**Motorised prosthetic hand, right side: product brief**

**Who and why**
- For adults with a forearm amputation who steer a hand by muscle signals.
- We are a start-up. The first hands must be on users' arms within twelve weeks of design release, and we expect to change details after each fitting.

**What it must do**
- Four fingers and a thumb wrap a drinks can, and pick up small things between thumb, index and middle fingertip.
- The wearer changes grip without using the other hand.
- Lift 0.4 kg briefly on a straight index fingertip.
- Close from flat to fist within 1.5 s.
- With power off, the thumb keeps its place against 10 N sideways on its tip.

**Size and mass**
- At most 250 mm from wrist face to middle fingertip; palm at most 105 mm wide without the thumb.
- At most 400 g without socket and battery.

**Knocks**
- 45 N pushed on the palm.
- 25 N sideways on any fingertip.
- A fall from 1 m.
- Dry daily use; no washing.

**Fits our forearm socket**
- Flat face 59 mm wide. The socket's spigot needs a recess of 38.5 × 14 mm with 5 mm corners, at least 1.5 mm deep.
- Four M4 screws in two rows, 12.6 and 18 mm behind the recess's middle, spaced 46 and 28 mm.
- The socket holds the cells: 7.4 V, at most 15 W. One plug brings supply, serial line, muscle signal and a stop line that must work without software.

**Service**
- The fitter sees the works in the palm without opening it, and repairs the hand with hand tools.

**Volume and cost**
- 20 hands a year.
- Aim: €900 a hand for parts and bought work.

## Design

**1. What the brief asks of the joints**

The index finger sets the torque. Its pad lies 32.5 + 33.3 = 66 mm from the knuckle, so 0.4 kg (3.9 N) needs 0.26 N m there and 0.13 N m at the second joint. The thumb's tip stands up to 71 mm from its swing axis, so 10 N sideways makes 0.71 N m, to be held without current.

**2. Five motors for ten joints**

A motor at each joint would let every joint move alone. But the 1104 outrunner used here has a can of 14.3 mm and a finger is 14.2 mm wide. Ten gearmotors at 11.4 g would also weigh 114 g. Five weigh 57 g.

Three finger drives stand side by side in the palm at 23.2 mm pitch. Ring and little finger share one, which saves a gearmotor and its bridge, for cost. The thumb has one drive to bend and one to swing; a thumb set by hand would need the other hand.

**3. Tendons, doubled at the tip**

A rod linkage fixes the ratio of a finger's joints, so it can't settle round things of different shapes. One tendon through both joints can: when one phalanx meets the work, the other goes on.

- The gearhead bears 0.245 N m for a moment, so current is limited to give 0.22 N m. On a winding radius of 6.35 mm that is 35 N.
- A single strand 5.8 mm from the knuckle gives 35 × 5.8 = 0.20 N m: too little.
- So the tendon turns round a pin in the fingertip and comes back to a knot under the knuckle bar. With friction taken as leaving 1.5 times the pull, 52 N × 5.8 mm, less 8 N mm for the return strap, gives 0.29 N m. The second joint, with a 4.8 mm arm, gets 0.24 N m.

Both joints closed take 458° of spool. At 400°/s that is 1.15 s, and with 298:1 the motor turns at about 20,000 rpm, well under the 31,800 that 4300 KV allows at 7.4 V.

**4. A spring in each fingertip**

At that speed a rotor stores about 0.2 J, and a finger that stops dead would send it into the gear teeth. So the turning pin slides 5.5 mm on a coil spring of 1.1 mm wire, from 18 N to 54 N. That lies just above the 52 N of a full grip, and pays out 11 mm of tendon. The spring takes 36 N × 5.5 mm = 0.20 J, and friction adds to it.

**5. Finger joints**

A printed flexing neck can't bend 90°, so each joint is a fork and tongue on a 3 mm steel pin. Finger lugs are 9.6 mm across. Faces stop a knuckle at 0° and 95°, the other joints at 0° and 90°. A rubber strap over an acetal sleeve opens each joint again. Behind a knuckle the stop faces reach 11.5 mm from the pin, which lowers their force when a straight finger is pushed back.

**6. A thumb that holds without current**

The gearhead can't hold 0.71 N m, nearly three times what it bears for a moment. So a wrap spring grips a hardened ring on the fixed carrier. A force on the thumb tightens it; the motor opens it by one hook. By estimate it holds over 1 N m. A slip clutch lets go at 0.2 N m if the motor runs the thumb into something.

The swing motor sits inside the thumb's drum, 30.2 mm across. In line below a 40.5 mm drum, the gearmotor with its sensor board, 40 mm long, would make a stack of 80 mm, and the index drive with the fingers' sensor board already comes down to 51 mm above the wrist.

The drum turns on a 6704 and a 683 bearing, 29.6 mm apart. On the 683 come:
- from the thumb, 10 × 74 / 29.6 = 25 N;
- from its tendon, 35 × 27.4 / 29.6 = 32 N;
- from the brake's hook, at most 31 N.

All in line they make 88 N, against a static rating of about 130 N. A brass journal leads this past the clutch, so the gearhead carries only torque and the push on the hook.

**7. Palm**

The shell has a floor, with the drives in front of it inside 3 mm walls and the electronics behind it inside 2.5 mm walls. The palm cover is of clear PETG, so that the fitter can see spools and tendons. A push on it goes through three posts and three guide pins into the floor. Ribs stand 0.3 mm from the spool flanges, so a slack 0.5 mm tendon can't escape.

Four fingers stand on one aluminium bar, 83.5 × 21.5 × 4 mm. A brass insert for M2, 3 mm across, would leave only 0.5 mm each side in the edge of a plastic bar; aluminium takes the threads itself.

**8. Making twenty a year**

Moulds would cost more than the year's hands and miss the first fittings.

- **Printed in PETG:** shell, covers, fingers, thumb, nails, drum, carrier, pivot block and strip holder. Finger bases and first phalanges are solid and lie on their sides, so layers run round the lugs. Pin holes are reamed; bearing seats are machined.
- **Milled:** knuckle bar. **Turned:** spools, journal, hub, rollers, sleeves and release cup.
- **Laser-cut:** two motor plates, then bent, and the rubber straps.
- **Coiled or wound:** tip springs and brake spring.
- **Etched and soldered:** four circuit boards.
- **Bought:** 1104 motors, open 12 × 10 mm gearheads, bearings, pins, brake ring, key, screws and inserts. Open gearheads serve the cost aim, and dry use allows them.

**9. Wiring**

No wire crosses a moving joint. Motor leads go straight back through windows in the floor to the main board. Magnets on the motors' tails are read by three small boards; a Hall switch finds the thumb's swing. The stop line puts all bridges to standby directly. The motors' total current is to be held to 1.5 A, a setting made on the bench before the first fitting, so five motors can't all pull their 0.65 A together. The model below still has 2 A.

**10. Assembly and service**

1. Build sprung tips, then fingers, then screw the fingers to the bar.
2. Build gearmotors on their plates, and bond on the spools.
3. Set the clutch on the bench; build carrier, brake, drum and thumb.
4. Fit inserts, home switch and guide pins in the shell, then the drum. String the thumb's tendon while the journal's neck lies open.
5. Fit sensor strip, thumb drive, finger drives and finger bar, all screwed from the back.
6. String the fingers, snap in the nails, fit the main board and close both covers.

For repair, the palm cover and the nails are prised out of their catches. To change a finger, the back cover comes off too, three screws free the bar, and with the tendon unknotted one M3 screw under the bar frees the finger.

**11. Check against the brief**

| Target | Verdict |
|---|---|
| Can and three-finger grips | To be tested; thumb swings 95° |
| Grip change with one hand | Met: powered swing |
| 0.4 kg on index tip | To be tested: 0.29 N m worked out, 0.26 needed |
| Fist in 1.5 s | To be tested on the shared 1.5 A: 1.15 s at full speed, plus starting and stopping |
| Thumb holds 10 N | To be tested: 0.71 N m against an estimated 1 |
| 250 mm long, 105 mm wide | Met: 223 and 93.6 mm |
| 400 g | To be weighed: about 310 g estimated |
| 45 N on palm | To be tested |
| 25 N sideways on fingertip | Fingers to be tested: the knuckle lugs are estimated to yield near 30 N. Missed by the thumb: 1 N m / 71 mm = 14 N. Its drum must be milled from aluminium, and its brake, carrier and upper bearing worked out anew for 25 N × 71 mm = 1.8 N m, which adds mass and cost |
| 1 m fall | To be tested: 3 J, far more than the springs take. Sideways on the tip of a finger or the thumb I expect a miss: stopped within 50 mm, 3 J make 60 N, twice what the knuckle lugs bear and more than twice the 25 N meant for the stronger thumb. Question to the buyer: may such a fall cost a finger or the thumb, which the fitter then replaces? |
| Dry daily use | Not shown: the life of tendons, rubber straps and open gears has to be worked out for the closings of a day, and proved by an endurance run |
| Socket fit | Met: face 59.1 mm wide; recess 38.5 × 14 mm with 5 mm corners, 1.8 mm deep against 1.5 asked; four M4 inserts 12.6 and 18 mm behind its middle, 46 and 28 mm apart; one plug for supply, serial line, muscle signal and stop line |
| 15 W at 7.4 V | Missed with the model's 2 A for the motors: a linear regulator draws the board's 0.15 A at full cell voltage, so freshly charged cells give 2.15 A × 8.4 V = 18 W. The limit must come down to 1.5 A, which makes 1.65 A × 8.4 V = 13.9 W, to be measured at the wrist plug. Three motors pulling at once get 0.5 A each, the four that close on a can 0.38 A |
| Stop line without software | To be tested on the board; the line goes directly to the bridges |
| Works visible | To be tested: the cover is clear PETG, but printed layers scatter light; if they hide the tendons, it must be sanded and lacquered |
| Repair with hand tools | To be tested: nails and cover have square catches, which need sloped backs if they don't let go unharmed, and bonded spools need heat to come off |
| Twelve weeks | To be shown; no piece waits for a mould |
| €900 | Not costed; printing, bought gearmotors and the shared drive serve it |

Weak spots I accept:
- The gearheads' steady 0.08 N m allows only about 0.15 kg all day.
- The empty fist of ring and little finger takes some 0.06 N m of that.
- The thumb is too short for a key grip.
- The hand isn't watertight.

Open points, none of them in the model below yet:
- The stronger thumb holds up release: the horn that carries it is near its limit at about 1 N m.
- So does the buyer's answer on falls.
- The motors' shared limit must be set to 1.5 A before the first fitting.

design.py (build123d, millimetres) builds the pieces and their assembly, and ends with product, the parts list, where each made piece names the folder of its shop programs. Its other words: bodies: what moves as one, the first standing still; joins: how the copies of a body hold; joints: a tree, each at 0 in the pose drawn; stops: copies that meet at the end of a range; couples: gears, screws, belts and cables; springs: their two ends; cables: drawn only; order: each copy with the way it comes from, and how far; show: about six seconds of the product at work; stands: false if it is held, hung or bolted down; mounted: what a wall, door or bench holds; part_of: the larger machine; yearly: how many are made in a year; spec: the ratings, loads, sizes and flows of such a product; drives: what moves each axis; tools: tool points with their payload; unit: two parts of one bought reducer or screw. Part 1 of 3:

FILE: design.py
"""Bionic hand: a right hand with four tendon fingers, a thumb on a drum and five brushless gearmotors."""
import math
from bisect import bisect
from functools import cache

from build123d import *


# ---- Palm. z rises from the wrist face, +x is the thumb side, +y the back of the hand.
PALM_LENGTH = 122
# z and x of the little-finger edge and of the thumb edge, which run straight below and above these rows
EDGES = [(8, -22.4, 36.7), (15, -24.4, 37.3), (26, -31.4, 39.9), (36, -36.3, 42), (51, -41.2, 44.1), (71, -45, 45.7), (94, -46.8, 46.8)]
# z and y of the crowns of the palm cover and of the back cover
CROWNS = [[(0, -18), (14, -22), (28, -22.6), (41, -21.4), (62, -13), (80, -11), (100, -10), (PALM_LENGTH, -6.8)],
          [(0, 29.6), (20, 29.8), (55, 29.6), (88, 28.8), (PALM_LENGTH, 27.5)]]
RIM_Y, FLOOR_Y, LEDGE_Y, BAY_Y = 2, 10, 12.2, 14.1  # rim, floors under the drives, below and above the knuckle bar
BOARD_Y, BACK_Y = 19.5, 24  # seat of the main board and the bar's screws, rear rim
WALL, FLOOR, COVE, BAY_COVE = 3, 2.5, 5, 4
STEP_INSET, STEP_DEPTH, STEP_END = 1.5, 3, 120.3
RIB_Z, RIB_WIDTH, RIB_HEIGHT, RIB_WAVE, RIB_PITCH = 92.2, 1, 0.8, 0.3, 25
WRIST_X, NOTCH_WIDTH, NOTCH_DEPTH, NOTCH_R = 7.1, 38.5, 7, 5
WRIST_BLOCK, WRIST_INSERT = 7.5, (4, 6)  # behind the floor the wrist wall is a block with four inserts in two rows
WRIST_SCREWS = [(WRIST_X + side * x, y) for x, y in ((23, 14.6), (14, 20)) for side in (-1, 1)]
COVER_WALL, INNER_WALL, FULLNESS, LIPS = 1.8, 1, 4, [(66, 87), (94, 118)]
BARBS = [(0, 36), (0, 72), (0, 108), (1, 6.5), (1, 78), (1, 108)]  # edge (0 little finger, 1 thumb) and height
BARB_WIDTH, BARB = 5, 0.4
POSTS, POST_D = [(-11.6, 87.5), (8.5, 47), (-2.5, 39)], 5  # the palm cover stands on the floor here
COVER_SCREWS = [(-30, 102), (30, 102), (-17.5, 7), (30, 30)]
PLAY, SNUG, BOND = 0.2, 0.1, 0.03  # between printed pieces, in a seat that locates, round what is bonded
PIN_FIT = 0.99  # a pin's reamed hole, as a share of the pin

# ---- Fasteners
BOSS_R, INSERT_D, INSERT_HOLE, M2_FREE, M2_GRIP, M2_HEAD = 3, 3, 4, 2.4, 2, 4.6
INSERT_M3_D, INSERT_M3_HOLE, M3_FREE, M3_GRIP, M3_HEAD = 4, 4.6, 3.4, 2, 6
M2_CORE = 1.6
EDGE_BREAK = 0.3

# ---- Fingers
FINGERS = ("little", "ring", "middle", "index")
FINGER_PITCH, FINGER_WIDTH, KNUCKLE_Z = 21.4, 14.2, 139
FINGER_Y = 5
FIRST_LENGTH = {"little": 24.5, "ring": 37.5, "middle": 43, "index": 32.5}
LONG_TIP, SHORT_TIP = (19.4, 27, 33.3), (17.4, 24.6, 29.5)  # from the joint to the bend, the crease and the middle of the tip
KNUCKLE_R, JOINT_R, TIP_R, TIP_FLAT, SEAM = 9, 8.3, 8, 6, 0.25
TIP_SECTIONS = [(0, 23, 8.6), (-1.2, -6, 8.1), (-3, 22, TIP_R)]  # y, lean and radius at these three places
FLEXION, KNUCKLE_FLEXION = 90, 95  # the knuckles' last degrees bring the fingertips onto the thumb
ROOT_Z, RELIEF_Y, RELIEF_R, CRESCENT_Y = 3.65, 3.7, 2.2, 0.8
LUG_R, THUMB_LUG_R, LUG_PLAY, LUG_ROOT = 4.8, 3.5, 0.3, 120  # a printed neck can't bend 90 degrees, so it is a fork and tongue on a pin
LUG_ROOM, LUG_SPLIT, LUG_GAP = LUG_R + LUG_PLAY, 5.4, 0.2
BUTTRESS_Y, BUTTRESS_LENGTH, BUTTRESS_R = 11.5, 12, 3  # behind a knuckle the faces that stop it reach this far from its pin
JOINT_PIN, JOINT_BORE = (3, 14), 3.07  # the pin is tight in the fork, and the tongue turns on it
POCKET_WIDTH, POCKET_Z = 5.8, 4.6
SLEEVE_D, SLEEVE_WIDTH, SLEEVE_BORE = 4.6, 5.4, 3.1  # the link bends over this sleeve on the pin
LINK_WIDTH, LINK_THICK, LINK_HEAD, LINK_CORNER, LINK_ROOT = 5.5, 2, (3.5, 9.5), 0.8, 0.6
LINK_SHOULDER, LINK_POCKET, LINK_LIP = 8.4, 4, 0.8  # its heads hook behind shoulders, under lips
LINK_STRETCH = 1.8  # in a straight joint
LINK_Y = (SLEEVE_D + LINK_THICK) / 2
TENDON_D, CHANNEL, MOUTH_R, STRAND_X = 0.5, (3, 1.2), 3, 0.7
KNUCKLE_ARM, SECOND_ARM, THUMB_ARM = 5.8, 4.8, 5.2  # from a straight joint's axis to its tendon; the longer arm lets the knuckle lead
TURN_PIN, TURN_Y, TURN_STROKE = (2.5, 10), -2.8, 5.5  # in each tip the tendon turns back round a sliding pin, which doubles its pull
SPRING_WIRE, SPRING_D, SPRING_COILS, SPRING_FREE, SPRING_LENGTH, SPRING_Z = 1.1, 7.8, 7.5, 20.2, 17.5, 9  # it bears that pin with 18 N, and with 54 at the stroke's end
TURN_Z, TURN_SLOT = SPRING_Z + SPRING_LENGTH + TURN_PIN[0] / 2, TURN_PIN[0] + PLAY
NAIL_Z, NAIL_WIDTH = (LINK_SHOULDER + LINK_POCKET, 30), TURN_PIN[1] + PLAY  # a nail shuts the window through which pin, spring and tendon go in
NAIL_Y, NAIL_LEG, NAIL_TAB, NAIL_SLIT = TURN_Y + TURN_SLOT / 2, 1, (6, 7), 0.8  # its foot, its legs, and height and length of its two catches
BASE_LENGTH, TENON_WIDTH, TENON_DEPTH, BASE_SCREW_Y = 23.4, 6, 2, 4
WINDOW, ROLLER_Z, ROLLER_Y = (6.2, 9.2), -16.7, -1
ROLLER_D, ROLLER_WIDTH, ROLLER_BORE = 8, 5.4, 3.1
ROLLER_GROOVE, ROLLER_RIM, ROLLER_FLOOR = 0.4, 0.8, 1

# ---- Knuckle bar
BAR_LENGTH, BAR_THICK, BAR_CORNER, BAR_CHAMFER = 83.5, 4, 3.5, 0.4
BAR_FRONT, BAR_BACK = -KNUCKLE_R, BOARD_Y - M2_GRIP - FINGER_Y  # from the fingers' axes
BAR_Z = KNUCKLE_Z - BASE_LENGTH - BAR_THICK
EYE_Y, EYE_D, EYE_R, BAR_TAP_DEPTH, BAR_DRILL_DEPTH = -3, 2, 1, 4.5, 5.7
DEAD_END = (STRAND_X, -6.3)  # the tendon's end is knotted under this hole

# ---- Gearmotor, measured from the gearhead's face
HEAD_SIZE, HEAD_PLATE, HEAD_PLATES = (12, 10), 0.8, (0, -4.7, -10.8)
HEAD_POST_D, HEAD_POST, HEAD_SCREW_X = 3.2, (3.8, -3.1), 4.5
SHAFT_D, SHAFT_FLAT, SHAFT_LENGTH, HEAD_BOSS_D = 3, 1, 10.4, 4
MOTOR_Z, MOTOR_FOOT, MOTOR_SCREW_R, MOTOR_SHAFT_D, PINION_Z = -11.6, 1.4, 4.5, 1.5, -6.3
MOTOR_PILOT_D = 4  # the motor's bearing boss centres it in the gearhead
MOTOR_SCREW, MOTOR_SCREW_HEAD = (2, 2.5), (3, 0.6)  # the face of a size 1104 motor has M2 holes on a 9 mm circle
CAN_D, CAN_Z, CAN_END = 14.3, -14.5, -23.7
MAGNET_D, MAGNET_THICK, MAGNET_Z = 6, 2.2, -26.8
SENSOR_Z, SENSOR_THICK, SENSOR_DIP = -28.7, 1, 1.1  # top face of the sensor boards, and the room for their chips
GEAR_RATIO = 298
DRIVE_PITCH, DRIVE_Z = 23.2, 80.6
THUMB_DRIVE, THUMB_DRIVE_TILT, PEDESTAL_WIDTH = (7.7, -12, 34.5), 30, 12.8
LEAD_D, SIGNAL_D, LEAD_TIP = 0.8, 0.6, (-9.3, -9.6)
PLUG_WAY, RIBBON_WAY = (3.2, 5.6), (7, 2.8)  # windows that pass a JST SH 3 and a JST SUR 5 plug

# ---- Motor plates, spools and guide pins
PLATE_LENGTH, THUMB_PLATE_LENGTH, PLATE_WIDTH, PLATE_THICK, PLATE_CORNER, PLATE_BEND_R = 61, 15, 12, 2, 2, 2
TAB_WIDTH, TAB_LENGTH, TAB_SINK, TAB_HOLES = 10, 13.5, 0.8, (-5.5, -10.5)
TAB_Y = FLOOR_Y + TAB_SINK
PLATE_BORE, PLATE_HOLE, PLATE_SINK = 4.2, 1.8, 3.2
SPOOL_D, SPOOL_WIDTH, SPOOL_CORE, SPOOL_GROOVE, SPOOL_Z = 14.5, 5.3, 12.2, 2.3, 2.5
CORD_HOLE, KNOT_HOLE, KNOT_R, KNOT_ANGLE = 1, 2, 4.2, 150
GUARD_GAP, CRADLE_WIDTH = 0.3, 10.6  # shell and cover stand nearer to the flanges than a slack tendon is thick
GUIDE_PINS, GUIDE_Z, GUIDE_D, GUIDE_LENGTH, GUIDE_FOOT = (-35.2, 10.9, 35.2), 87.5, 3, 20, 18.3
KEEPER_D, KEEPER_Y = 6, 4.5  # a sleeve of the palm cover stands on each guide pin and keeps the tendon on it

# ---- Thumb. In the drum's frame z is its axis and y the back of the hand.
DRUM_AT, DRUM_TILT, DRUM_D, DRUM_LENGTH = (26.1, 0, 18.3), 13.3, 30.2, 40.5
DRUM_GAP = 0.6
DRUM_ROOM = DRUM_D / 2 + DRUM_GAP
DRUM_SEAM = (-37, 2.5, 20)  # angle, start and length
SWING = (-45, 50)  # from where it stands, outward and toward the palm
DRUM_BORE = 25.6
DECK_Z, DECK_THICK = 29.3, 2.7  # above this deck the drum is cut away where the index motor's tail passes
HORN_LEAN, HORN_R, HORN_END, RIM_R, RIM_END = 10, 6.2, -28, 12.7, 45  # what stands on the deck: the horn for the thumb, and a thin rim
SWING_DRIVE_Z = 22.8
BEARING, BEARING_Z = (20, 27, 4), 6.5  # 6704
PIVOT_BEARING, PIVOT_Z = (3, 7, 3), 36.6  # 683
CARRIER_BORE, CARRIER_R, CARRIER_Z, CARRIER_ROOF, LEAD_SLOT = 16.6, 12.6, (-0.5, 5.8), 10, (9.2, 115)
FOOT_WIDTH, FOOT_FLANK, HEEL_WIDTH, SEAT_Y = 18, 55, 16, 18.7  # the foot's flanks are the swing's stops
PIVOT_BOSS_R, PIVOT_FLAT, PIVOT_TAIL, APRON_START = 5.4, -4.55, (-10.5, -0.8), 20
DRUM_SCREWS = [(3.5, 2.4), (-5.6, 35.2)]  # x and z of the screws of carrier and pivot block
BRIDGE = (-15.3, -13, 43)  # x, foot and top of the solid part of the shell behind the drum
HUB_D, HUB_FLANGE, HUB_LENGTH, HUB_THREAD, WEB_BORE = 10, 1, 7.2, (5, 0.5), 5.1
HUB_Z = SWING_DRIVE_Z + SPOOL_Z  # it stands on the end of the shaft's flat
CLUTCH_WEB, CLUTCH_WASHER, CLUTCH_SPRING, CLUTCH_NUT = 1.6, (5.3, 10, 1), (5.2, 10, 0.4, 0.55), (8, 2.5)  # the spring's last size is its fitted height
WEB_Z = HUB_Z + HUB_FLANGE
BRAKE_RING, BRAKE_Z = (15, 18, 12.5), 12  # a wrap spring on this hardened ring holds the drum against the grip
BRAKE_WIRE, BRAKE_PITCH, BRAKE_TURNS, BRAKE_GRIP = 1.2, 1.6, 7, 0.3  # free, the coil is smaller than the ring by its grip
HOOK_R, HOOK_END, HOOK_GAP, HOOK_PLAY = 2.4, 0.2, 0.5, 1.4  # its ends turn outward beside the key, and meet it after these degrees
KEY, KEY_Y, KEY_Z = (3, 16), 11, 18.6  # DIN 6885, in the drum's wall
BRAKE_R, HOOK_X = (BRAKE_RING[1] + BRAKE_WIRE) / 2, (KEY[0] + BRAKE_WIRE) / 2 + HOOK_GAP
CUP_D, CUP_BORE, CUP_BRIM, CUP_SLOT = 25, 21, (25, 26.4), (7.2, 8.6, 3)  # the release cup; its slot, by width, root and radius, takes both hooks
HAT_BORE, CUP_FLOAT = HUB_D + PLAY, 0.4  # the cup stands clear of drum and journal all round, and drives by its slot alone
JOURNAL_D, JOURNAL_FLANGE, JOURNAL_GUSSET = 2 * HORN_R - BOND, (20, 1), 0.9  # the drum's journal lies in the deck and bridges the clutch
JOURNAL_BORE, JOURNAL_CEILING, JOURNAL_ROOF, NECK_D, STUB_D = 10.7, 33.7, 35.3, 3.8, 2.97
CEILING_Z = DECK_Z - DECK_THICK
HOME_MAGNET, HOME_SWING, HOME_Z = (3, 1), 20, 24  # at this swing a magnet in the drum passes a Hall switch in the shell
HOME_SWITCH, HOME_Y = (4.1, 1.5, 3), DRUM_ROOM + 0.6  # TO-92
WRAP_Z, WRAP_FROM, SHEATH_D, SHEATH_END = 35.9, 143, 2, 17.5  # the thumb's tendon comes from this heading to the journal's neck
THUMB_HEADING, THUMB_JOINT, THUMB_RISE, THUMB_ROLL, THUMB_BEND = -42.5, (40, -5.2, 51.8), 37, -43.5, 30
THUMB_R, THUMB_LENGTH, THUMB_TIP_R, THUMB_TIP_Z, THUMB_BAND = 9, 42.2, 8.4, 30, 2.4
ROOT_ANGLE, ROOT_HEIGHT, ROOT_DIP, SPIGOT_SIZE, SPIGOT_DEPTH = -50, 32, 20, 7, 3
THUMB_ENTRY, ENTRY_D, ENTRY_R = (0.7, -29.8), 1.3, 5  # x and z where the tendon turns into the thumb
THUMB_KNOT, THUMB_KNOT_SLANT, THUMB_KNOT_D = -14, 35, 3  # its end comes out at the thumb's back
THUMB_OPENING = [(-14.3, 20.3), (20, 20.3), (20, 60), (2.9, 42.5), (-15.5, 42.5), (-15.5, 25)]  # in the palm cover
SHROUD = ((7.7, 7.7), (4.2, 2.5))  # distance and corner of the cover's wall round the index motor's can and its sensor

# ---- Boards. The main board's places are x and z of the palm.
BOARD_THICK = 1.6
BOARD_OUTLINE = [(-17, 13), (-1, 13), (-1, 0.5), (15, 0.5), (15, 9), (0.5, 23.5), (0.5, 52), (15, 52), (15, 62), (22, 66), (22, 82), (-36.5, 82), (-36.5, 53), (-17, 53)]
BOARD_SCREWS = [(-33, 56.5), (-19, 78.5), (9.5, 78.5), (-3.5, 25.5)]
MOTOR_SOCKETS = [(-28.5, 82), (-9.3, 82), (18.2, 82), (4.2, 52), (11.2, 52)]  # middle of each mouth
SENSOR_SOCKETS = [(-17, 46), (-17, 28.4), (-17, 36.6), (-17, 20.5)]
WRIST_SOCKET = (WRIST_X, 0.5)
STRIP_HALF, STRIP_SHOULDER, STRIP_TOE, STRIP_SOCKET = (26.7, 3.5), 15, (-20.5, 23.6), (-26.7, 18)
STRIP_LEGS, STRIP_HEEL, STRIP_SCREWS = [(-26.7, -12.5), (0.8, 7.2)], 18, [(-15.9, 14.6), (4, 14.6)]
HOLDER_X, HOLDER_HEIGHT, HOLDER_WAIST, HOLDER_SCREW_X = (-19.1, 7.2), 5.6, 14.6, -5.8  # the strip's holder fills a window of the floor
STRIP_Z = DRIVE_Z + SENSOR_Z
SENSOR_HEAD, SENSOR_TAIL, SENSOR_SCREW, SENSOR_SOCKET = 3.5, (6.5, 13.1, 18.2), (3.7, 15.6), (-2.2, 18.2)
NEST = 0.05  # round a sensor board, where its edge locates it

UP, DOWN = (Align.CENTER, Align.CENTER, Align.MIN), (Align.CENTER, Align.CENTER, Align.MAX)
FINGER_X = {name: (k - 1.5) * FINGER_PITCH for k, name in enumerate(FINGERS)}
BAR_SCREWS = (-FINGER_PITCH, 0, FINGER_PITCH)
DRIVE_X, SPOOL_HAND = (-DRIVE_PITCH, 0, DRIVE_PITCH), (-1, 1, 1)  # the side to which each spool's tendon leaves
GROOVE_Z, WIND_R, STUB_WRAP = SPOOL_Z + SPOOL_WIDTH / 2, (SPOOL_CORE + TENDON_D) / 2, (NECK_D + TENDON_D) / 2
DRUM = Pos(DRUM_AT) * Rot(0, DRUM_TILT, 0)
DRIVES = [*(Pos(x, 0, DRIVE_Z) for x in DRIVE_X), Pos(THUMB_DRIVE) * Rot(0, THUMB_DRIVE_TILT, 0), DRUM * Pos(0, 0, SWING_DRIVE_Z)]
THUMB_ON_DRUM = Rot(0, 0, THUMB_HEADING) * Pos(THUMB_JOINT) * Rot(0, 90 - THUMB_RISE, 0) * Rot(0, 0, THUMB_ROLL)
ROOT = Rot(0, 0, ROOT_ANGLE) * Pos(DRUM_D / 2 - SPIGOT_DEPTH, 0, ROOT_HEIGHT) * Rot(0, 90 + ROOT_DIP, 0)  # floor of the thumb's seat, z outward
APPROACH = Rot(0, 0, WRAP_FROM) * Pos(0, -STUB_WRAP, WRAP_Z) * Rot(0, 90, 0)  # the thumb's tendon runs along z to the journal's neck
REARWARD, FORWARD = Rot(-90, 0, 0), Rot(90, 0, 0)  # turn z toward +y, toward -y


def spot(place, x=0, y=0, z=0):
    """A point of a frame, in the frame that carries it."""
    return (place * Pos(x, y, z)).position


def way(place, x=0, y=0, z=0):
    """A direction of a frame, in the frame that carries it."""
    return spot(place, x, y, z) - place.position


def polar(radius, degrees):
    return radius * math.cos(math.radians(degrees)), radius * math.sin(math.radians(degrees))


def level(y):
    """A sketch plane across the hand at depth y: its x and y are the hand's x and z."""
    return Plane.XZ.offset(-y)


def on_palm(place, points):
    """x and z in the palm of points that a tilted frame gives as x and z."""
    return [(spot(place, x, 0, z).X, spot(place, x, 0, z).Z) for x, z in points]


@cache
def edge_points(side, inset):
    """Points of the little-finger edge (0) or the thumb edge (1), moved inward."""
    curve = Edge.make_spline([Vector(row[1 + side], row[0]) for row in EDGES], [Vector(0, 1), Vector(0, 1)])
    return [curve @ (k / 90) + (curve % (k / 90)).cross(Vector(0, 0, 1 - 2 * side)) * inset for k in range(91)]


@cache
def crown_points(cover):
    """Points of the crown of the palm cover (0) or the back cover (1)."""
    curve = Edge.make_spline([Vector(y, z) for z, y in CROWNS[cover]])
    return [curve @ (k / 90) for k in range(91)]


def read_off(points, z):
    """The first coordinate of a rising curve at height z."""
    z = min(max(z, points[0].Y), points[-1].Y)
    k = min(bisect([p.Y for p in points], z), len(points) - 1)
    return points[k - 1].X + (points[k].X - points[k - 1].X) * (z - points[k - 1].Y) / (points[k].Y - points[k - 1].Y)


def palm_edge(side, z, inset=0):
    return read_off(edge_points(side, inset), z)


def palm_outline(y, inset=0, foot=0, top=PALM_LENGTH):
    """The palm's outline at depth y, moved inward at both edges, from foot to top."""
    with BuildSketch(level(y)) as outline:
        with BuildLine():
            left, right = (Spline(edge_points(side, inset)[::5], tangents=[(0, 1), (0, 1)]) for side in (0, 1))
            for end, z in ((0, -5), (1, PALM_LENGTH + 5)):
                Polyline(left @ end, ((left @ end).X, z), ((right @ end).X, z), right @ end)
        make_face()
        with Locations((0, (foot + top) / 2)):
            Rectangle(200, top - foot, mode=Mode.INTERSECT)
    return outline.sketch


def ring(bore, outside, width):
    with BuildPart() as part:
        Cylinder(outside / 2, width, align=UP)
        Cylinder(bore / 2, width, align=UP, mode=Mode.SUBTRACT)
    return part.part


def palm_prism(y0, y1, inset=0, foot=0, top=PALM_LENGTH):
    with BuildPart() as prism:
        extrude(palm_outline(y0, inset, foot, top), y1 - y0, dir=(0, 1, 0))
    return prism.part


def palm_band(y0, y1, insets, foot, top):
    """A thin wall along each edge of the outline."""
    with BuildPart() as band:
        add(palm_prism(y0, y1, insets[0], foot, top))
        add(palm_prism(y0 - 1, y1 + 1, insets[1], foot - 1, top + 1), mode=Mode.SUBTRACT)
    return band.part


@cache
def crown(cover, wall=0):
    """The lofted body of the palm cover (0) or the back cover (1), from its rim to its crown; with a wall, the room inside it."""
    sections, rim = [], (RIM_Y, BACK_Y)[cover]
    for k in range(31):
        z = wall + (PALM_LENGTH - 2 * wall) * k / 30
        left, right, peak = palm_edge(0, z, wall), palm_edge(1, z, wall), read_off(crown_points(cover), z)
        out = math.copysign(1, peak - rim)
        base = rim - out * 0.5 * bool(wall)
        rise = peak - out * wall - base
        shares = [(1, 0), *((u, (1 - u ** FULLNESS) ** (1 / FULLNESS)) for u in (0.995, 0.96, 0.87, 0.7, 0.4))]
        shares = [*shares, (0, 1), *((-u, v) for u, v in reversed(shares))]
        points = [Vector((left + right) / 2 + u * (right - left) / 2, base + v * rise, z) for u, v in shares]
        run = [0, 3.4, 6.4, 10.6, 17.4, 29, 45, 61, 72.6, 79.4, 83.6, 86.6, 90]
        arch = Edge.make_spline(points, [Vector(0, rise / 9.5, 0), Vector(0, -rise / 9.5, 0)], parameters=run, scale=False)
        sections.append(Wire([arch, Edge.make_line(points[-1], points[0])]))
    return Solid.make_loft(sections)


def rib_line(drop):
    """The wavy line of the rib across the palm, which sweeps up into both walls."""
    half = palm_edge(1, PALM_LENGTH, WALL)
    waves = [(k * RIB_PITCH / 2, RIB_Z - drop + (RIB_WAVE if k % 2 else -RIB_WAVE)) for k in range(-2, 3)]
    sweep_up = 0.2 if drop else 2.6
    return [(-half - 0.2, RIB_Z - drop + sweep_up), (-half + 5, RIB_Z - drop + 0.3), *waves, (half - 5, RIB_Z - drop + 0.3), (half + 0.2, RIB_Z - drop + sweep_up)]


def barb_place(side, z):
    """On the rim's step, x pointing out of the palm."""
    lean = math.degrees(math.atan(palm_edge(side, z + 0.5, STEP_INSET) - palm_edge(side, z - 0.5, STEP_INSET)))
    return Pos(palm_edge(side, z, STEP_INSET), RIM_Y, z) * Rot(0, lean + 180 * (1 - side), 0)


def wrist_notch(z, grow=0):
    with BuildSketch(Plane.XY.offset(z)) as notch:
        with Locations((WRIST_X, RIM_Y)):
            RectangleRounded(NOTCH_WIDTH + 2 * grow, 2 * (NOTCH_DEPTH + grow), NOTCH_R + grow)
    return notch.sketch


def block(xs, ys, zs):
    """A box between two values on each axis."""
    return Solid.make_box(*(high - low for low, high in (xs, ys, zs))).moved(Pos(xs[0], ys[0], zs[0]))


def either_side(width):
    return -width / 2, width / 2


def drum_room():
    return Solid.make_cylinder(DRUM_ROOM, DRUM_LENGTH + 2 * DRUM_GAP).moved(Pos(0, 0, -DRUM_GAP))


def spool_guard(width, ys):
    """A rib that follows a spool's flanges, in its drive's frame."""
    with BuildPart() as guard:
        add(block(either_side(width), ys, (SPOOL_Z + PLAY, SPOOL_Z + SPOOL_WIDTH)))
        Cylinder(SPOOL_D / 2 + GUARD_GAP, SHAFT_LENGTH, align=UP, mode=Mode.SUBTRACT)
    return guard.part


def sensor_pad(back):
    """A thumb sensor board lies in a nest of its own outline, which centres it under the magnet; in its drive's frame."""
    with BuildPart() as pad:
        add(block(either_side(HEEL_WIDTH), (CARRIER_BORE / 2, back), (SENSOR_Z - SENSOR_THICK, CARRIER_Z[0] - SWING_DRIVE_Z)))
        with BuildSketch(Plane.XY.offset(SENSOR_Z)) as nest:
            Polygon(*sensor_outline(NEST, back + 1), align=None)
            fillet(nest.vertices(), 1)
        extrude(amount=-SENSOR_THICK, mode=Mode.SUBTRACT)
    return pad.part


def sensor_outline(grow=0, end=SENSOR_TAIL[2]):
    head, tail, shoulder = SENSOR_HEAD + grow, SENSOR_TAIL[0] + grow, SENSOR_TAIL[1] - grow
    return [(-head, -head), (head, -head), (head, shoulder), (tail, shoulder), (tail, end), (-tail, end), (-tail, shoulder), (-head, shoulder)]


def palm_room(play=0):
    """The hollow in front of the shell's floor."""
    with BuildPart() as room:
        for k in range(31):
            z = WALL + k * PALM_LENGTH / 30
            left, right = palm_edge(0, z, WALL + play), palm_edge(1, z, WALL + play)
            with BuildSketch(Plane.XY.offset(z)):
                with Locations(((left + right) / 2, FLOOR_Y - play - 10)):
                    RectangleRounded(right - left, 20, COVE)
        loft()
    return room.part


def make_palm_shell():
    behind = FLOOR_Y + FLOOR
    with BuildPart() as bay:
        for z, floor in ((RIB_Z - 3, LEDGE_Y), (BAR_Z + BAR_THICK / 2, BAY_Y)):  # the tendons draw the bar onto the lower floor's end
            with BuildSketch(Plane.XY.offset(z)):
                with Locations((0, floor - 10)):
                    RectangleRounded(2 * palm_edge(1, PALM_LENGTH, WALL) - 0.1, 20, BAY_COVE)
            extrude(amount=PALM_LENGTH)
        with BuildSketch(level(-10)):
            with BuildLine():
                step = Spline(rib_line(0))
                Polyline(step @ 0, ((step @ 0).X, PALM_LENGTH + 1), ((step @ 1).X, PALM_LENGTH + 1), step @ 1)
            make_face()
        extrude(amount=-40, mode=Mode.INTERSECT)
    with BuildPart() as shell:
        add(palm_prism(RIM_Y, BACK_Y))
        add(palm_room(), mode=Mode.SUBTRACT)
        with BuildSketch(level(FLOOR_Y + 1)):  # the rib at the step
            with BuildLine():
                edge = Spline(rib_line(RIB_WIDTH))
                Polyline(edge @ 0, ((edge @ 0).X, RIB_Z + 4), ((edge @ 1).X, RIB_Z + 4), edge @ 1)
            make_face()
        extrude(amount=1 + RIB_HEIGHT)
        add(bay.part, mode=Mode.SUBTRACT)
        add(palm_prism(RIM_Y - 1, RIM_Y + STEP_DEPTH - 0.2, STEP_INSET, STEP_INSET, STEP_END), mode=Mode.SUBTRACT)
        with Locations([barb_place(*barb) * Pos(0, 1.9, 0) for barb in BARBS]):  # catches for the palm cover
            Box(2 * (BARB + PLAY), 1.6, BARB_WIDTH + 1, mode=Mode.SUBTRACT)
        extrude(wrist_notch(-1), WALL + 1, mode=Mode.SUBTRACT)

        # The bays behind the floor, with their bosses and the solid bridge behind the drum
        add(palm_prism(behind, BACK_Y + 1, FLOOR, WRIST_BLOCK, RIB_Z - FLOOR), mode=Mode.SUBTRACT)
        add(palm_prism(BOARD_Y, BACK_Y + 1, FLOOR, RIB_Z, PALM_LENGTH - FLOOR), mode=Mode.SUBTRACT)
        with BuildSketch(level(behind)):
            Polygon(*on_palm(DRUM, [(BRIDGE[0], BRIDGE[1]), (DRUM_D, BRIDGE[1]), (DRUM_D, BRIDGE[2]), (BRIDGE[0], BRIDGE[2])]), align=None)
            with Locations(COVER_SCREWS):
                Circle(BOSS_R + 0.2)
        bridge = extrude(amount=behind - BACK_Y, mode=Mode.PRIVATE)
        add(bridge & palm_prism(behind, BACK_Y, 1, WALL, RIB_Z))
        add(bridge & palm_prism(BOARD_Y - 1, BACK_Y, 1, RIB_Z))
        with BuildSketch(level(behind)):
            with Locations(BOARD_SCREWS):
                Circle(BOSS_R + 0.2)
            with Locations([(x, GUIDE_Z) for x in GUIDE_PINS]):
                Circle(4)
        extrude(amount=behind - BOARD_Y)
        with BuildSketch(level(behind)):  # a yoke over the strip holder's window
            with Locations((HOLDER_SEAT.position.X, HOLDER_SEAT.position.Z)):
                Rectangle(2 * BOSS_R + 1, HOLDER_HEIGHT + 2 * WALL)
        extrude(amount=behind - HOLDER_WAIST - M2_GRIP)
        with BuildSketch(level(BOARD_Y)):
            Polygon(*BOARD_OUTLINE, align=None)
            offset(amount=0.6, kind=Kind.INTERSECTION)
        extrude(amount=-10, mode=Mode.SUBTRACT)
        with Locations((WRIST_X, BOARD_Y, WRIST_BLOCK - 1)):  # the wrist socket's pins
            Box(13, 4, 3, mode=Mode.SUBTRACT)
        with Locations(COVER_SEATS + BOARD_SEATS):
            Cylinder(INSERT_D / 2, INSERT_HOLE, align=DOWN, mode=Mode.SUBTRACT)
        with Locations(WRIST_SCREWS):
            Cylinder((WRIST_INSERT[0] + 1) / 2, WRIST_INSERT[1] + 0.5, align=UP, mode=Mode.SUBTRACT)

        lift = FLOOR_Y - THUMB_DRIVE[1]
        with Locations(DRIVES[3]):
            add(block(either_side(PEDESTAL_WIDTH), (FLOOR_Y, lift + 1), (CAN_Z, SPOOL_Z + PLAY)))
            add(spool_guard(CRADLE_WIDTH, (0, lift + 1)))
            add(sensor_pad(lift + 1))
        for drive, leaves in zip(DRIVES, SPOOL_HAND):
            with Locations(drive):
                add(spool_guard(SPOOL_D - 0.5, (3.5, FLOOR_Y + 1)))
                add(block(sorted((0, leaves * SPOOL_D)), (0, FLOOR_Y - 2), (GROOVE_Z - SPOOL_GROOVE / 2, GROOVE_Z + SPOOL_GROOVE / 2)), mode=Mode.SUBTRACT)

        # Seats of the knuckle bar, the guide pins and the motor plates
        with Locations((0, FINGER_Y + BAR_BACK - 10, BAR_Z + BAR_THICK / 2)):
            Box(BAR_LENGTH + 2 * PLAY, 20, BAR_THICK + PLAY, mode=Mode.SUBTRACT)
        with Locations([Pos(x, GUIDE_FOOT, GUIDE_Z) * FORWARD for x in GUIDE_PINS]):
            Cylinder(GUIDE_D * PIN_FIT / 2, GUIDE_LENGTH, align=UP, mode=Mode.SUBTRACT)
        for drive, play in zip(DRIVES, (PLAY, SNUG, PLAY, SNUG)):
            with Locations(drive * Pos(0, TAB_Y - 1, (PLATE_THICK - TAB_LENGTH) / 2)):
                Box(TAB_WIDTH + 2 * play, 2, TAB_LENGTH + PLATE_THICK + 2 * PLAY, mode=Mode.SUBTRACT)
        with Locations(*TAB_SCREWS, *BAR_SEATS, HOLDER_SEAT * Pos(0, 0, M2_GRIP)):
            Cylinder(M2_FREE / 2, WALL, align=DOWN, mode=Mode.SUBTRACT)
        with Locations(TAB_SCREWS[3:]):
            Cylinder(M2_HEAD / 2, lift, align=UP, mode=Mode.SUBTRACT)

        # Ways for the motors' plugs, the sensor boards and the thumb's tendon
        with Locations([drive * Pos(LEAD_TIP[0], FLOOR_Y - drive.position.Y, LEAD_TIP[1] + 1) for drive in DRIVES[:4]]):
            Box(PLUG_WAY[0], 2 * (BOARD_Y - FLOOR_Y), PLUG_WAY[1], mode=Mode.SUBTRACT)
        slot_y, slot_top = (FLOOR_Y - COVE, behind), STRIP_Z + PLAY
        for (left, right), play in zip(STRIP_LEGS, (NEST, PLAY)):
            add(block((left - play, right + play), slot_y, (slot_top - SENSOR_THICK - 2 * PLAY, slot_top)), mode=Mode.SUBTRACT)
        add(block((STRIP_SOCKET[0] - NEST, STRIP_SOCKET[0] + 4.6), slot_y, (slot_top - SENSOR_THICK - 2.7, slot_top)), mode=Mode.SUBTRACT)  # the strip's socket passes here
        add(block((STRIP_LEGS[0][1], STRIP_SHOULDER + PLAY), (slot_y[0], FLOOR_Y + PLAY), (slot_top - SENSOR_THICK - 2 * PLAY, slot_top)), mode=Mode.SUBTRACT)
        add(block((HOLDER_X[0] - SNUG, HOLDER_X[1] + SNUG), (slot_y[0], HOLDER_WAIST), (STRIP_Z - SNUG, STRIP_Z + HOLDER_HEIGHT + SNUG)), mode=Mode.SUBTRACT)
        for x, _ in STRIP_SCREWS:  # its screws' heads pass here
            add(block((x - M2_HEAD / 2, x + M2_HEAD / 2), slot_y, (STRIP_Z - SENSOR_THICK - M2_HEAD / 2, STRIP_Z)), mode=Mode.SUBTRACT)
        with Locations(SENSOR_SEATS[2]):
            Cylinder(INSERT_D / 2, INSERT_HOLE + 0.8, align=DOWN, mode=Mode.SUBTRACT)
        with Locations([board * Pos(*SENSOR_SOCKET, -0.9) for board in SENSOR_BOARDS[1:]]):
            Box(RIBBON_WAY[0], 9.6, RIBBON_WAY[1], align=(Align.CENTER, Align.MIN, Align.CENTER), mode=Mode.SUBTRACT)
        with Locations(DRIVES[3] * Pos(-WIND_R, lift, GROOVE_Z) * REARWARD, DRUM * APPROACH * Pos(0, 0, SHEATH_END - 1)):
            Cylinder(CORD_HOLE / 2, 4 * WALL, mode=Mode.SUBTRACT)
            with Locations((0, 0, 1)):
                Cylinder(SHEATH_D / 2 + PLAY, 2 * WALL, align=UP, mode=Mode.SUBTRACT)

        # The drum's hollow, and the seats of its carrier and its pivot block
        with Locations(DRUM):
            add(drum_room(), mode=Mode.SUBTRACT)
            add(block(either_side(2 * DRUM_ROOM), (-DRUM_ROOM, 0), (-DRUM_GAP, DRUM_LENGTH)), mode=Mode.SUBTRACT)
            add(block(either_side(FOOT_WIDTH + 2 * SNUG), (0, SEAT_Y), (CARRIER_Z[0] - SNUG, CARRIER_Z[1] + SNUG)), mode=Mode.SUBTRACT)
            for width, depth in ((HEEL_WIDTH + 2 * PLAY, SENSOR_THICK + PLAY), (2 * SENSOR_TAIL[0], SENSOR_THICK + 2.5)):
                add(block(either_side(width), (0, SEAT_Y), (SWING_DRIVE_Z + SENSOR_Z - depth, 0)), mode=Mode.SUBTRACT)
            add(block((PIVOT_TAIL[0] - SNUG, PIVOT_TAIL[1] + SNUG), (0, SEAT_Y), (DECK_Z + DRUM_GAP - PLAY, DRUM_LENGTH + PLAY)), mode=Mode.SUBTRACT)
            add(swing_plug_way(), mode=Mode.SUBTRACT)
            add(block(either_side(HOME_SWITCH[0] + PLAY), (HOME_Y, BACK_Y + 1), (HOME_Z - HOME_SWITCH[2] / 2 - WALL, HOME_Z + HOME_SWITCH[2] / 2)), mode=Mode.SUBTRACT)
        with Locations(DRUM_SEATS):
            Cylinder(M3_FREE / 2, M3_GRIP, align=UP, mode=Mode.SUBTRACT)
            with Locations((0, 0, M3_GRIP)):
                Cylinder(M3_HEAD / 2, BACK_Y - SEAT_Y, align=UP, mode=Mode.SUBTRACT)
    return shell.part


def make_strip_holder():
    """The sensor strip is screwed to it on the bench."""
    with BuildPart() as holder:
        add(block(HOLDER_X, (FLOOR_Y, STRIP_HEEL), (STRIP_Z, STRIP_Z + HOLDER_HEIGHT)))
        add(block((STRIP_LEGS[0][1], STRIP_LEGS[1][0]), (HOLDER_WAIST, STRIP_HEEL), (STRIP_Z, STRIP_Z + HOLDER_HEIGHT)), mode=Mode.SUBTRACT)
        chamfer(holder.edges().filter_by(Plane.XZ).group_by(Axis.Y)[-1], EDGE_BREAK)
        with Locations(SENSOR_SEATS[:2]):
            Cylinder(INSERT_D / 2, INSERT_HOLE + 0.6, align=DOWN, mode=Mode.SUBTRACT)
        with Locations(HOLDER_SEAT):
            Cylinder(INSERT_D / 2, INSERT_HOLE, align=DOWN, mode=Mode.SUBTRACT)
    return holder.part


def finger_notch():
    """Room for a finger's base, open toward the back of the hand."""
    with BuildSketch() as notch:
        Circle(KNUCKLE_R + 2 * PLAY)
        Rectangle(2 * KNUCKLE_R, 2 * KNUCKLE_R, align=(Align.CENTER, Align.MIN))
        Rectangle(FINGER_WIDTH + 4 * PLAY, 4 * KNUCKLE_R, mode=Mode.INTERSECT)
    return notch.sketch


def shroud(wall):
    """The room round the index motor that the palm cover walls off from the thumb; with a wall, its outside."""
    with BuildPart() as room:
        for (room_r, corner), foot in zip(SHROUD, (CAN_END - 0.5 - wall, SENSOR_Z - 5)):
            with BuildSketch(Plane.XY.offset(DRIVE_Z + foot)):
                with Locations((DRIVE_X[2] + room_r + wall, -room_r - wall)):
                    RectangleRounded(24, 24, corner + wall, align=(Align.MAX, Align.MIN))
            extrude(amount=-foot)
            chamfer(room.edges().group_by(Axis.Z)[0], 0.8 + 0.6 * wall)  # the thumb's saddle passes this edge
    return room.part


def thumb_opening(wall):
    """The pocket of the palm cover in which the thumb swings; with a wall, its outside."""
    with BuildPart() as pocket:
        with BuildSketch(level(FLOOR_Y)):
            Polygon(*on_palm(DRUM, THUMB_OPENING), align=None)
            if wall:
                offset(amount=wall, kind=Kind.INTERSECTION)
        extrude(amount=40)
    return pocket.part

def make_palm_cover():
    """Clear, so that the drives stay in view."""
    with BuildPart() as cover:
        add(crown(0))
        add(crown(0, COVER_WALL), mode=Mode.SUBTRACT)
        add(palm_band(RIM_Y - 2, RIM_Y, (1, WALL + 0.6), 1, PALM_LENGTH - 1))
        add(palm_band(RIM_Y, RIM_Y + STEP_DEPTH - 2 * PLAY, (STEP_INSET + PLAY, WALL - 0.1), STEP_INSET + PLAY, STEP_END - PLAY))
        for barb in BARBS:
            with BuildSketch(Plane(barb_place(*barb))):
                Polygon((-0.8, 1.3), (BARB, 1.3), (BARB, 1.6), (-0.3, 2.5), (-0.8, 2.5), align=None)
            extrude(amount=BARB_WIDTH / 2, both=True)
        with BuildSketch(Plane.XY.offset(PALM_LENGTH - COVER_WALL)) as teeth:  # these close the gaps beside the fingers
            with Locations((0, BAY_Y - PLAY)):
                Rectangle(2 * palm_edge(1, PALM_LENGTH, WALL + 2 * PLAY), BAY_Y - RIM_Y, align=(Align.CENTER, Align.MAX))
            fillet(teeth.vertices().group_by(Axis.Y)[-1], BAY_COVE)
        extrude(amount=COVER_WALL)
        with BuildSketch(Plane.XY.offset(PALM_LENGTH - 3)):
            with Locations([(x, FINGER_Y) for x in FINGER_X.values()]):
                add(finger_notch())
        extrude(amount=4, mode=Mode.SUBTRACT)
        extrude(wrist_notch(-1), COVER_WALL + 1, mode=Mode.SUBTRACT)
        with BuildPart(mode=Mode.PRIVATE) as tongue:  # shuts the wrist notch, which stays as a recess for the socket's spigot
            extrude(wrist_notch(COVER_WALL, 1.2), WALL - COVER_WALL)
            split(bisect_by=level(RIM_Y - PLAY))
            extrude(wrist_notch(COVER_WALL, -PLAY), WALL - COVER_WALL)
        add(tongue.part)
        with BuildPart(mode=Mode.PRIVATE) as ribs:
            with Locations(DRIVES[:4]):
                add(spool_guard(SPOOL_D + 2, (-20, -2)))
            add(thumb_opening(INNER_WALL))
            add(crown(0, COVER_WALL / 2), mode=Mode.INTERSECT)
            split(bisect_by=level(RIM_Y - PLAY))
        add(ribs.part)
        with BuildPart(mode=Mode.PRIVATE) as posts:  # a push on the palm goes through these into the shell, past the spools
            with Locations([Pos(x, KEEPER_Y, GUIDE_Z) * FORWARD for x in GUIDE_PINS]):
                Cylinder(KEEPER_D / 2, 30, align=UP)
                Cylinder(GUIDE_D / 2 + PLAY, KEEPER_Y - GUIDE_FOOT + GUIDE_LENGTH, align=UP, mode=Mode.SUBTRACT)
                Cone(GUIDE_D / 2 + PLAY + 0.5, GUIDE_D / 2 + PLAY, 0.5, align=UP, mode=Mode.SUBTRACT)
            with Locations([Pos(x, FLOOR_Y, z) * FORWARD for x, z in POSTS]):
                Cylinder(POST_D / 2, 40, align=UP)
            add(palm_prism(-40, RIM_Y, WALL) - crown(0, COVER_WALL / 2), mode=Mode.SUBTRACT)
        add(posts.part)
        with BuildPart(mode=Mode.PRIVATE) as blade:  # above the drum the pocket's wall goes down to the floor
            add(thumb_opening(INNER_WALL))
            add(DRUM * block((0, 20), (0, FLOOR_Y), (DRUM_LENGTH, 70)), mode=Mode.INTERSECT)
            add(palm_room(2 * PLAY), mode=Mode.INTERSECT)
        add(blade.part)
        add(thumb_opening(0), mode=Mode.SUBTRACT)
        add(DRUM * drum_room(), mode=Mode.SUBTRACT)
        with BuildPart(mode=Mode.PRIVATE) as hood:
            add(shroud(INNER_WALL))
            add(thumb_opening(INNER_WALL), mode=Mode.INTERSECT)
            split(bisect_by=level(RIM_Y))
            with Locations(DRUM):
                add(block((-20, 20), (-20, 20), (0, DECK_Z + 0.5)), mode=Mode.SUBTRACT)
                add(block((-20, 20), (-HORN_R / 2, 20), (0, DRUM_LENGTH + DRUM_GAP)), mode=Mode.SUBTRACT)
                add(block((-HORN_R - 0.5, 20), (-20, 20), (0, JOURNAL_ROOF + 0.5)), mode=Mode.SUBTRACT)
                Cylinder(PIVOT_BOSS_R + 0.5, DRUM_LENGTH + DRUM_GAP, align=UP, mode=Mode.SUBTRACT)
        add(hood.part)
        add(shroud(0), mode=Mode.SUBTRACT)
    return cover.part


def make_back_cover():
    """Closes the electronics bay."""
    with BuildPart() as cover:
        add(crown(1))
        add(crown(1, COVER_WALL), mode=Mode.SUBTRACT)
        for lip in LIPS:  # these set it on the shell
            add(palm_band(BACK_Y, BACK_Y + 1.2, (1, FLOOR + 1.4), *lip))
            add(palm_band(BACK_Y - 1.5, BACK_Y, (FLOOR + PLAY, FLOOR + 1.4), *lip))
        with BuildPart(mode=Mode.PRIVATE) as posts:
            with Locations(COVER_SEATS):
                Cylinder(M2_HEAD / 2 + 1.2, 12, align=UP)
            add(crown(1, COVER_WALL / 2), mode=Mode.INTERSECT)
        add(posts.part)
        with Locations([Pos(x, BACK_Y + M2_GRIP, z) * REARWARD for x, z in COVER_SCREWS]):
            Cylinder(M2_HEAD / 2, 20, align=UP, mode=Mode.SUBTRACT)
            Cylinder(M2_FREE / 2, WALL, align=DOWN, mode=Mode.SUBTRACT)
        with Locations((WRIST_SOCKET[0], BOARD_Y + BOARD_THICK, -1)):  # the wrist socket's mouth lies in this window
            Box(15.2, 6.1, COVER_WALL + 1.5, align=(Align.CENTER, Align.MIN, Align.MIN), mode=Mode.SUBTRACT)
    return cover.part


@cache
def joint_cut(side, radius, arm, flexion=FLEXION, lug=LUG_R):
    """What a joint at the origin takes from a phalanx: side 1 leaves the tongue above it, side -1 the fork below it. Its faces meet at 0 and at flexion."""
    far = 13
    with BuildPart() as cut:
        with BuildSketch(Plane((0, CRESCENT_Y, 0), (*polar(1, -155), 0), (*polar(1, 115), 0))):  # crescents relieve the corners of the notch
            apex = radius + CRESCENT_Y - 0.1
            Polygon((apex + 0.25, side * (radius + 1.2)), (apex - 1.5, side * (radius - 5.8)), (far + 2, side * (radius - 5.8)), align=None)
        revolve(axis=Axis((0, CRESCENT_Y, 0), (0, 0, 1)), revolution_arc=130)
        with BuildSketch(Plane.YZ):
            Polygon((0, 0), (far, 0), (far, -side * 6), (-far, -side * 6), (-far, side * far * notch_slope(flexion)), align=None)
        extrude(amount=far, both=True)
        Cylinder(lug, 2 * far, rotation=(0, 90, 0), mode=Mode.SUBTRACT)
        near, away = (LUG_SPLIT - LUG_GAP, far) if side > 0 else (0, LUG_SPLIT)
        for x in (near, -away):  # room for the other's lugs
            with BuildSketch(Plane.YZ.offset(x)):
                Circle(lug + LUG_PLAY)
            extrude(amount=away - near, dir=(1, 0, 0))
        Cylinder((JOINT_BORE if side > 0 else JOINT_PIN[0] * PIN_FIT) / 2, 2 * far, rotation=(0, 90, 0))
        Box(POCKET_WIDTH, 2 * far, 2 * POCKET_Z)
        Cylinder(lug + LUG_PLAY, POCKET_WIDTH, rotation=(0, 90, 0))
        with BuildSketch(Plane.YZ):  # the tendon's mouth
            y, z = -mouth(arm), side * mouth(arm) * notch_slope(flexion)
            Polygon((y, 0), (-arm, 0), (-arm, z), (y, z), align=None)
            with Locations((y, z)):
                Circle(MOUTH_R, mode=Mode.SUBTRACT)
        extrude(amount=CHANNEL[0] / 2, both=True)
        # The link's slot and the pocket for its head, open to the back
        floor, head, width = SLEEVE_D / 2, sorted((side * LINK_SHOULDER, side * (LINK_SHOULDER + LINK_POCKET))), LINK_HEAD[1] + 0.3
        add(block(either_side(POCKET_WIDTH), (floor, far), either_side(2 * LINK_SHOULDER)))
        add(block(either_side(width), (floor, floor + LINK_THICK + PLAY), head))
        add(block(either_side(width - 2 * LINK_LIP), (floor, far), head))
    return cut.part


def thumb_joint_cut(side, radius):
    """The thumb's joint has smaller lugs, a round root in its notch and a relief at its back."""
    with BuildPart() as cut:
        with BuildSketch(Plane.YZ):
            with Locations((RELIEF_Y, 0)):
                Circle(RELIEF_R)
            split(bisect_by=Plane.YZ.offset(THUMB_LUG_R + SNUG))
            Polygon((0, 0), (-ROOT_Z, side * ROOT_Z), polar(THUMB_LUG_R + LUG_PLAY, side * LUG_ROOT), align=None)
            Circle(THUMB_LUG_R, mode=Mode.SUBTRACT)
        extrude(amount=FINGER_WIDTH, both=True)
        add(joint_cut(side, radius, THUMB_ARM, FLEXION, THUMB_LUG_R))
    return cut.part


def notch_slope(flexion):
    return math.tan(math.radians(flexion / 2))


def mouth(arm):
    """How far from a joint the tendon's channel begins to flare."""
    return arm + TENDON_D / 2 + MOUTH_R


def flats():
    return Solid.make_box(FINGER_WIDTH, 60, 200).moved(Pos(-FINGER_WIDTH / 2, -30, -100))


def channel(z, arm):
    """Section of the tendon's way along the palm side; the tendon bears on its outer wall."""
    with BuildSketch(Plane.XY.offset(z)) as slot:
        with Locations((0, -arm - TENDON_D / 2)):
            Rectangle(*CHANNEL, align=(Align.CENTER, Align.MIN))
    return slot.sketch


def tip_dome(radius):
    """A round fingertip on z = 0 that ends in a small flat."""
    with BuildPart() as dome:
        with BuildSketch(Plane.XZ):
            top = math.sqrt(radius ** 2 - (TIP_FLAT / 2) ** 2)
            with BuildLine():
                Polyline((TIP_FLAT / 2, top), (0, top), (0, 0), (radius, 0))
                RadiusArc((radius, 0), (TIP_FLAT / 2, top), -radius)
            make_face()
        revolve(axis=Axis.Z)
        with Locations((0, 0, top)):
            Cylinder(TIP_FLAT / 2 - 0.1, 2 * SEAM, mode=Mode.SUBTRACT)
    return dome.part


def crease(radius):
    """A fine seam round a tip, on z = 0."""
    return ring(2 * (radius - SEAM), 2 * radius + 1, 2 * SEAM).moved(Pos(0, 0, -SEAM))


def nail_barb(side):
    """Section of a catch on one side of a nail."""
    x, y = NAIL_WIDTH / 2, NAIL_Y
    return [(side * dx, dy) for dx, dy in ((x - NAIL_LEG, y), (x, y), (x + BARB, y + 1), (x + BARB, y + 1.3), (x - NAIL_LEG, y + 1.3))]


@cache
def spring_room(arm):
    """In a tip: the strands' way to the spring, its trough, the turning pin's guide, and the nail's window with two catches."""
    back, width = 13, either_side(NAIL_WIDTH + 2 * SNUG)
    with BuildPart() as room:
        extrude(channel(0, arm), SPRING_Z)
        with BuildSketch(Plane.XY.offset(SPRING_Z)):
            with Locations((0, TURN_Y + back / 2)):
                SlotCenterToCenter(back, SPRING_D + 2 * PLAY, rotation=90)
        extrude(amount=NAIL_Z[1] - SPRING_Z)
        add(block(width, (NAIL_Y - TURN_SLOT, NAIL_Y), (TURN_Z - TURN_STROKE - TURN_PIN[0] / 2, TURN_Z + TURN_PIN[0] / 2)))
        add(block(width, (NAIL_Y, back), NAIL_Z))
        add(block(either_side(NAIL_WIDTH + 2 * (BARB + PLAY)), (NAIL_Y, NAIL_Y + 1.4), (NAIL_Z[0], NAIL_Z[0] + NAIL_TAB[1] + PLAY)))
    return room.part


def nail(body):
    """The back of a tip over its spring. Its legs guide the turning pin, and two of them snap into the window's walls."""
    (start, end), (height, length), inner = (NAIL_Z[0] + SNUG, NAIL_Z[1] - SNUG), NAIL_TAB, NAIL_WIDTH - 2 * NAIL_LEG
    with BuildPart() as lid:
        add(block(either_side(NAIL_WIDTH), (NAIL_Y, 13), (start, end)))
        add(body, mode=Mode.INTERSECT)
        add(block(either_side(inner), (NAIL_Y, TURN_Y + SPRING_D / 2 + 2 * PLAY), (start, end)), mode=Mode.SUBTRACT)
        with Locations([(side * (inner - NAIL_SLIT) / 2, NAIL_Y + height / 2, NAIL_Z[0]) for side in (-1, 1)]):
            Box(NAIL_SLIT, height, length + NAIL_SLIT, align=UP, mode=Mode.SUBTRACT)
        with Locations([(side * NAIL_WIDTH / 2, NAIL_Y + height / 2, NAIL_Z[0] + length) for side in (-1, 1)]):
            Box(2 * NAIL_LEG, height, NAIL_SLIT, align=UP, mode=Mode.SUBTRACT)
        with BuildSketch(Plane.XY.offset(start)):
            for side in (-1, 1):
                Polygon(*nail_barb(side)[::side], align=None)
        extrude(amount=length - SNUG)
    return lid.part


def make_tip_spring():
    """Takes up the rotor's swing when a finger meets something, and gives under a knock.."""
    return ring(SPRING_D - 2 * SPRING_WIRE, SPRING_D, SPRING_LENGTH)


def buttress(side):
    """Stands behind a knuckle, above it (1) or below it (-1), and runs out into the finger's back."""
    with BuildPart() as ridge:
        for z, y in ((0, BUTTRESS_Y), (side * 1.5, BUTTRESS_Y), (side * BUTTRESS_LENGTH, BUTTRESS_Y / 2)):
            with BuildSketch(Plane.XY.offset(z)):
                with Locations((0, y)):
                    RectangleRounded(FINGER_WIDTH, 3 * BUTTRESS_R, BUTTRESS_R, align=(Align.CENTER, Align.MAX))
        loft(ruled=True)
    return ridge.part


def make_finger_base():
    with BuildPart() as base:
        with Locations((0, 0, LUG_ROOM)):
            Cylinder(KNUCKLE_R, BASE_LENGTH + LUG_ROOM, align=DOWN)
        add(flats(), mode=Mode.INTERSECT)
        add(buttress(-1))
        with BuildSketch(Plane.XY.offset(-BASE_LENGTH)):
            Circle(KNUCKLE_R)
            Rectangle(TENON_WIDTH, 30, mode=Mode.INTERSECT)
        extrude(amount=-TENON_DEPTH)
        chamfer(base.edges().group_by(Axis.Z)[0].filter_by(Axis.Y), EDGE_BREAK)
        add(joint_cut(-1, KNUCKLE_R, KNUCKLE_ARM, KNUCKLE_FLEXION), mode=Mode.SUBTRACT)
        with BuildSketch(Plane.YZ):  # the roller's window
            with Locations((ROLLER_Y - 6, ROLLER_Z)):
                SlotCenterToCenter(12, WINDOW[1])
        extrude(amount=WINDOW[0] / 2, both=True, mode=Mode.SUBTRACT)
        with Locations(Pos(0, ROLLER_Y, ROLLER_Z) * Rot(0, 90, 0)):
            Cylinder(JOINT_PIN[0] * PIN_FIT / 2, FINGER_WIDTH, mode=Mode.SUBTRACT)
        extrude(channel(ROLLER_Z, KNUCKLE_ARM), -ROLLER_Z, mode=Mode.SUBTRACT)
        with BuildSketch(Plane.XY.offset(ROLLER_Z)):
            with Locations((0, (EYE_Y + DEAD_END[1]) / 2)):
                RectangleRounded(CHANNEL[0], EYE_Y - DEAD_END[1] + 1.6, 0.4)
        extrude(amount=-12, mode=Mode.SUBTRACT)
        with Locations((0, BASE_SCREW_Y, -BASE_LENGTH - TENON_DEPTH)):
            Cylinder(INSERT_M3_D / 2, INSERT_M3_HOLE, align=UP, mode=Mode.SUBTRACT)
    return base.part


def first_phalanx(length):
    taper = (KNUCKLE_R - JOINT_R) / length
    with BuildPart() as phalanx:
        with Locations((0, 0, -LUG_ROOM)):
            Cone(KNUCKLE_R + LUG_ROOM * taper, JOINT_R - LUG_ROOM * taper, length + 2 * LUG_ROOM, align=UP)
        add(flats(), mode=Mode.INTERSECT)
        add(buttress(1))
        add(joint_cut(1, KNUCKLE_R - taper * KNUCKLE_R, KNUCKLE_ARM, KNUCKLE_FLEXION), mode=Mode.SUBTRACT)
        with Locations((0, 0, length)):
            add(joint_cut(-1, JOINT_R + taper * JOINT_R, SECOND_ARM), mode=Mode.SUBTRACT)
        loft([channel(0, KNUCKLE_ARM), channel(mouth(KNUCKLE_ARM) * notch_slope(KNUCKLE_FLEXION), KNUCKLE_ARM), channel(length - mouth(SECOND_ARM), SECOND_ARM), channel(length, SECOND_ARM)],
             ruled=True, mode=Mode.SUBTRACT)
    return phalanx.part


def make_little_finger_phalanx():
    return first_phalanx(FIRST_LENGTH["little"])


def make_ring_finger_phalanx():
    return first_phalanx(FIRST_LENGTH["ring"])


def make_middle_finger_phalanx():
    return first_phalanx(FIRST_LENGTH["middle"])


def make_index_finger_phalanx():
    return first_phalanx(FIRST_LENGTH["index"])


@cache
def tip_body(heights):
    """A fingertip's outside, with its seams."""
    places = [Pos(0, y, z) * Rot(lean, 0, 0) for z, (y, lean, _) in zip(heights, TIP_SECTIONS)]
    with BuildPart() as body:
        with BuildSketch(Plane.XY.offset(-LUG_ROOM)):
            Circle(JOINT_R)
        for place, (_, _, radius) in zip(places, TIP_SECTIONS):
            with BuildSketch(Plane(place)):
                Circle(radius)
        loft(ruled=True)
        with Locations(places[-1]):
            add(tip_dome(TIP_R))
        add(flats(), mode=Mode.INTERSECT)
        for place, (_, _, radius) in zip(places, TIP_SECTIONS):
            add(place * crease(radius), mode=Mode.SUBTRACT)
        fold, pad = spot(places[1], y=-TIP_SECTIONS[1][2]), spot(places[2], y=-TIP_R)
        with BuildSketch(Plane.YZ):  # the seam across the fold
            Polygon((fold.Y + 0.5, fold.Z), (pad.Y + 0.5, pad.Z), (pad.Y - 1, pad.Z), (pad.Y - 1, fold.Z), align=None)
        extrude(amount=0.3, both=True, mode=Mode.SUBTRACT)
    return body.part


def outer_phalanx(heights):
    with BuildPart() as phalanx:
        add(tip_body(heights))
        add(joint_cut(1, JOINT_R - 0.15, SECOND_ARM), mode=Mode.SUBTRACT)
        add(spring_room(SECOND_ARM), mode=Mode.SUBTRACT)
    return phalanx.part


def make_fingertip():
    return outer_phalanx(LONG_TIP)


def make_little_fingertip():
    return outer_phalanx(SHORT_TIP)


def make_fingernail():
    return nail(tip_body(LONG_TIP))


def make_little_fingernail():
    return nail(tip_body(SHORT_TIP))


def link_end(leg):
    """From x = 0 along the shank to one head."""
    with BuildPart() as end:
        with BuildSketch() as outline:
            Rectangle(leg, LINK_WIDTH, align=(Align.MAX, Align.CENTER))
            with Locations((-leg, 0)):
                RectangleRounded(*LINK_HEAD, LINK_CORNER, align=(Align.MAX, Align.CENTER))
            fillet([v for v in outline.vertices() if abs(v.X + leg) + abs(abs(v.Y) - LINK_WIDTH / 2) < 0.01], LINK_ROOT)
        extrude(amount=LINK_THICK)
    return end.part


def make_joint_link():
    """Natural rubber of 60 Shore A, as cut. Hooked in, it opens its joint with 8 N mm when that is straight, and with 28 when it is shut."""
    with BuildPart() as link:
        add(link_end(LINK_SHOULDER - LINK_STRETCH / 2))
        mirror(about=Plane.YZ)
    return link.part


def thumb_link_runs():
    """Length of the bend that the thumb's link takes as the thumb stands, and of the shank on each side of it."""
    bend = 1.5 * LINK_THICK * math.radians(THUMB_BEND)
    return bend, LINK_SHOULDER - (LINK_STRETCH + bend) / 2


def make_thumb_joint_link():
    """The same flat strap, at its cut length."""
    end, axis = link_end(thumb_link_runs()[1]), Axis((0, 0, 2 * LINK_THICK), (0, -1, 0))
    with BuildPart() as link:
        add(end)
        revolve(end.faces().sort_by(Axis.X)[-1], axis, THUMB_BEND)
        add(end.mirror(Plane.YZ).rotate(axis, THUMB_BEND))
    return link.part


def make_joint_sleeve():
    with BuildPart() as sleeve:
        Cylinder(SLEEVE_D / 2, SLEEVE_WIDTH)
        Cylinder(SLEEVE_BORE / 2, SLEEVE_WIDTH, mode=Mode.SUBTRACT)
    return sleeve.part


def make_tendon_roller():
    with BuildPart() as roller:
        with BuildSketch(Plane.XZ):
            half, outer, floor = ROLLER_WIDTH / 2, ROLLER_D / 2, ROLLER_D / 2 - ROLLER_GROOVE
            Polygon((ROLLER_BORE / 2, -half), (outer, -half), (outer, ROLLER_RIM - half), (floor, -ROLLER_FLOOR / 2), (floor, ROLLER_FLOOR / 2),
                    (outer, half - ROLLER_RIM), (outer, half), (ROLLER_BORE / 2, half), align=None)
        revolve(axis=Axis.Z)
    return roller.part
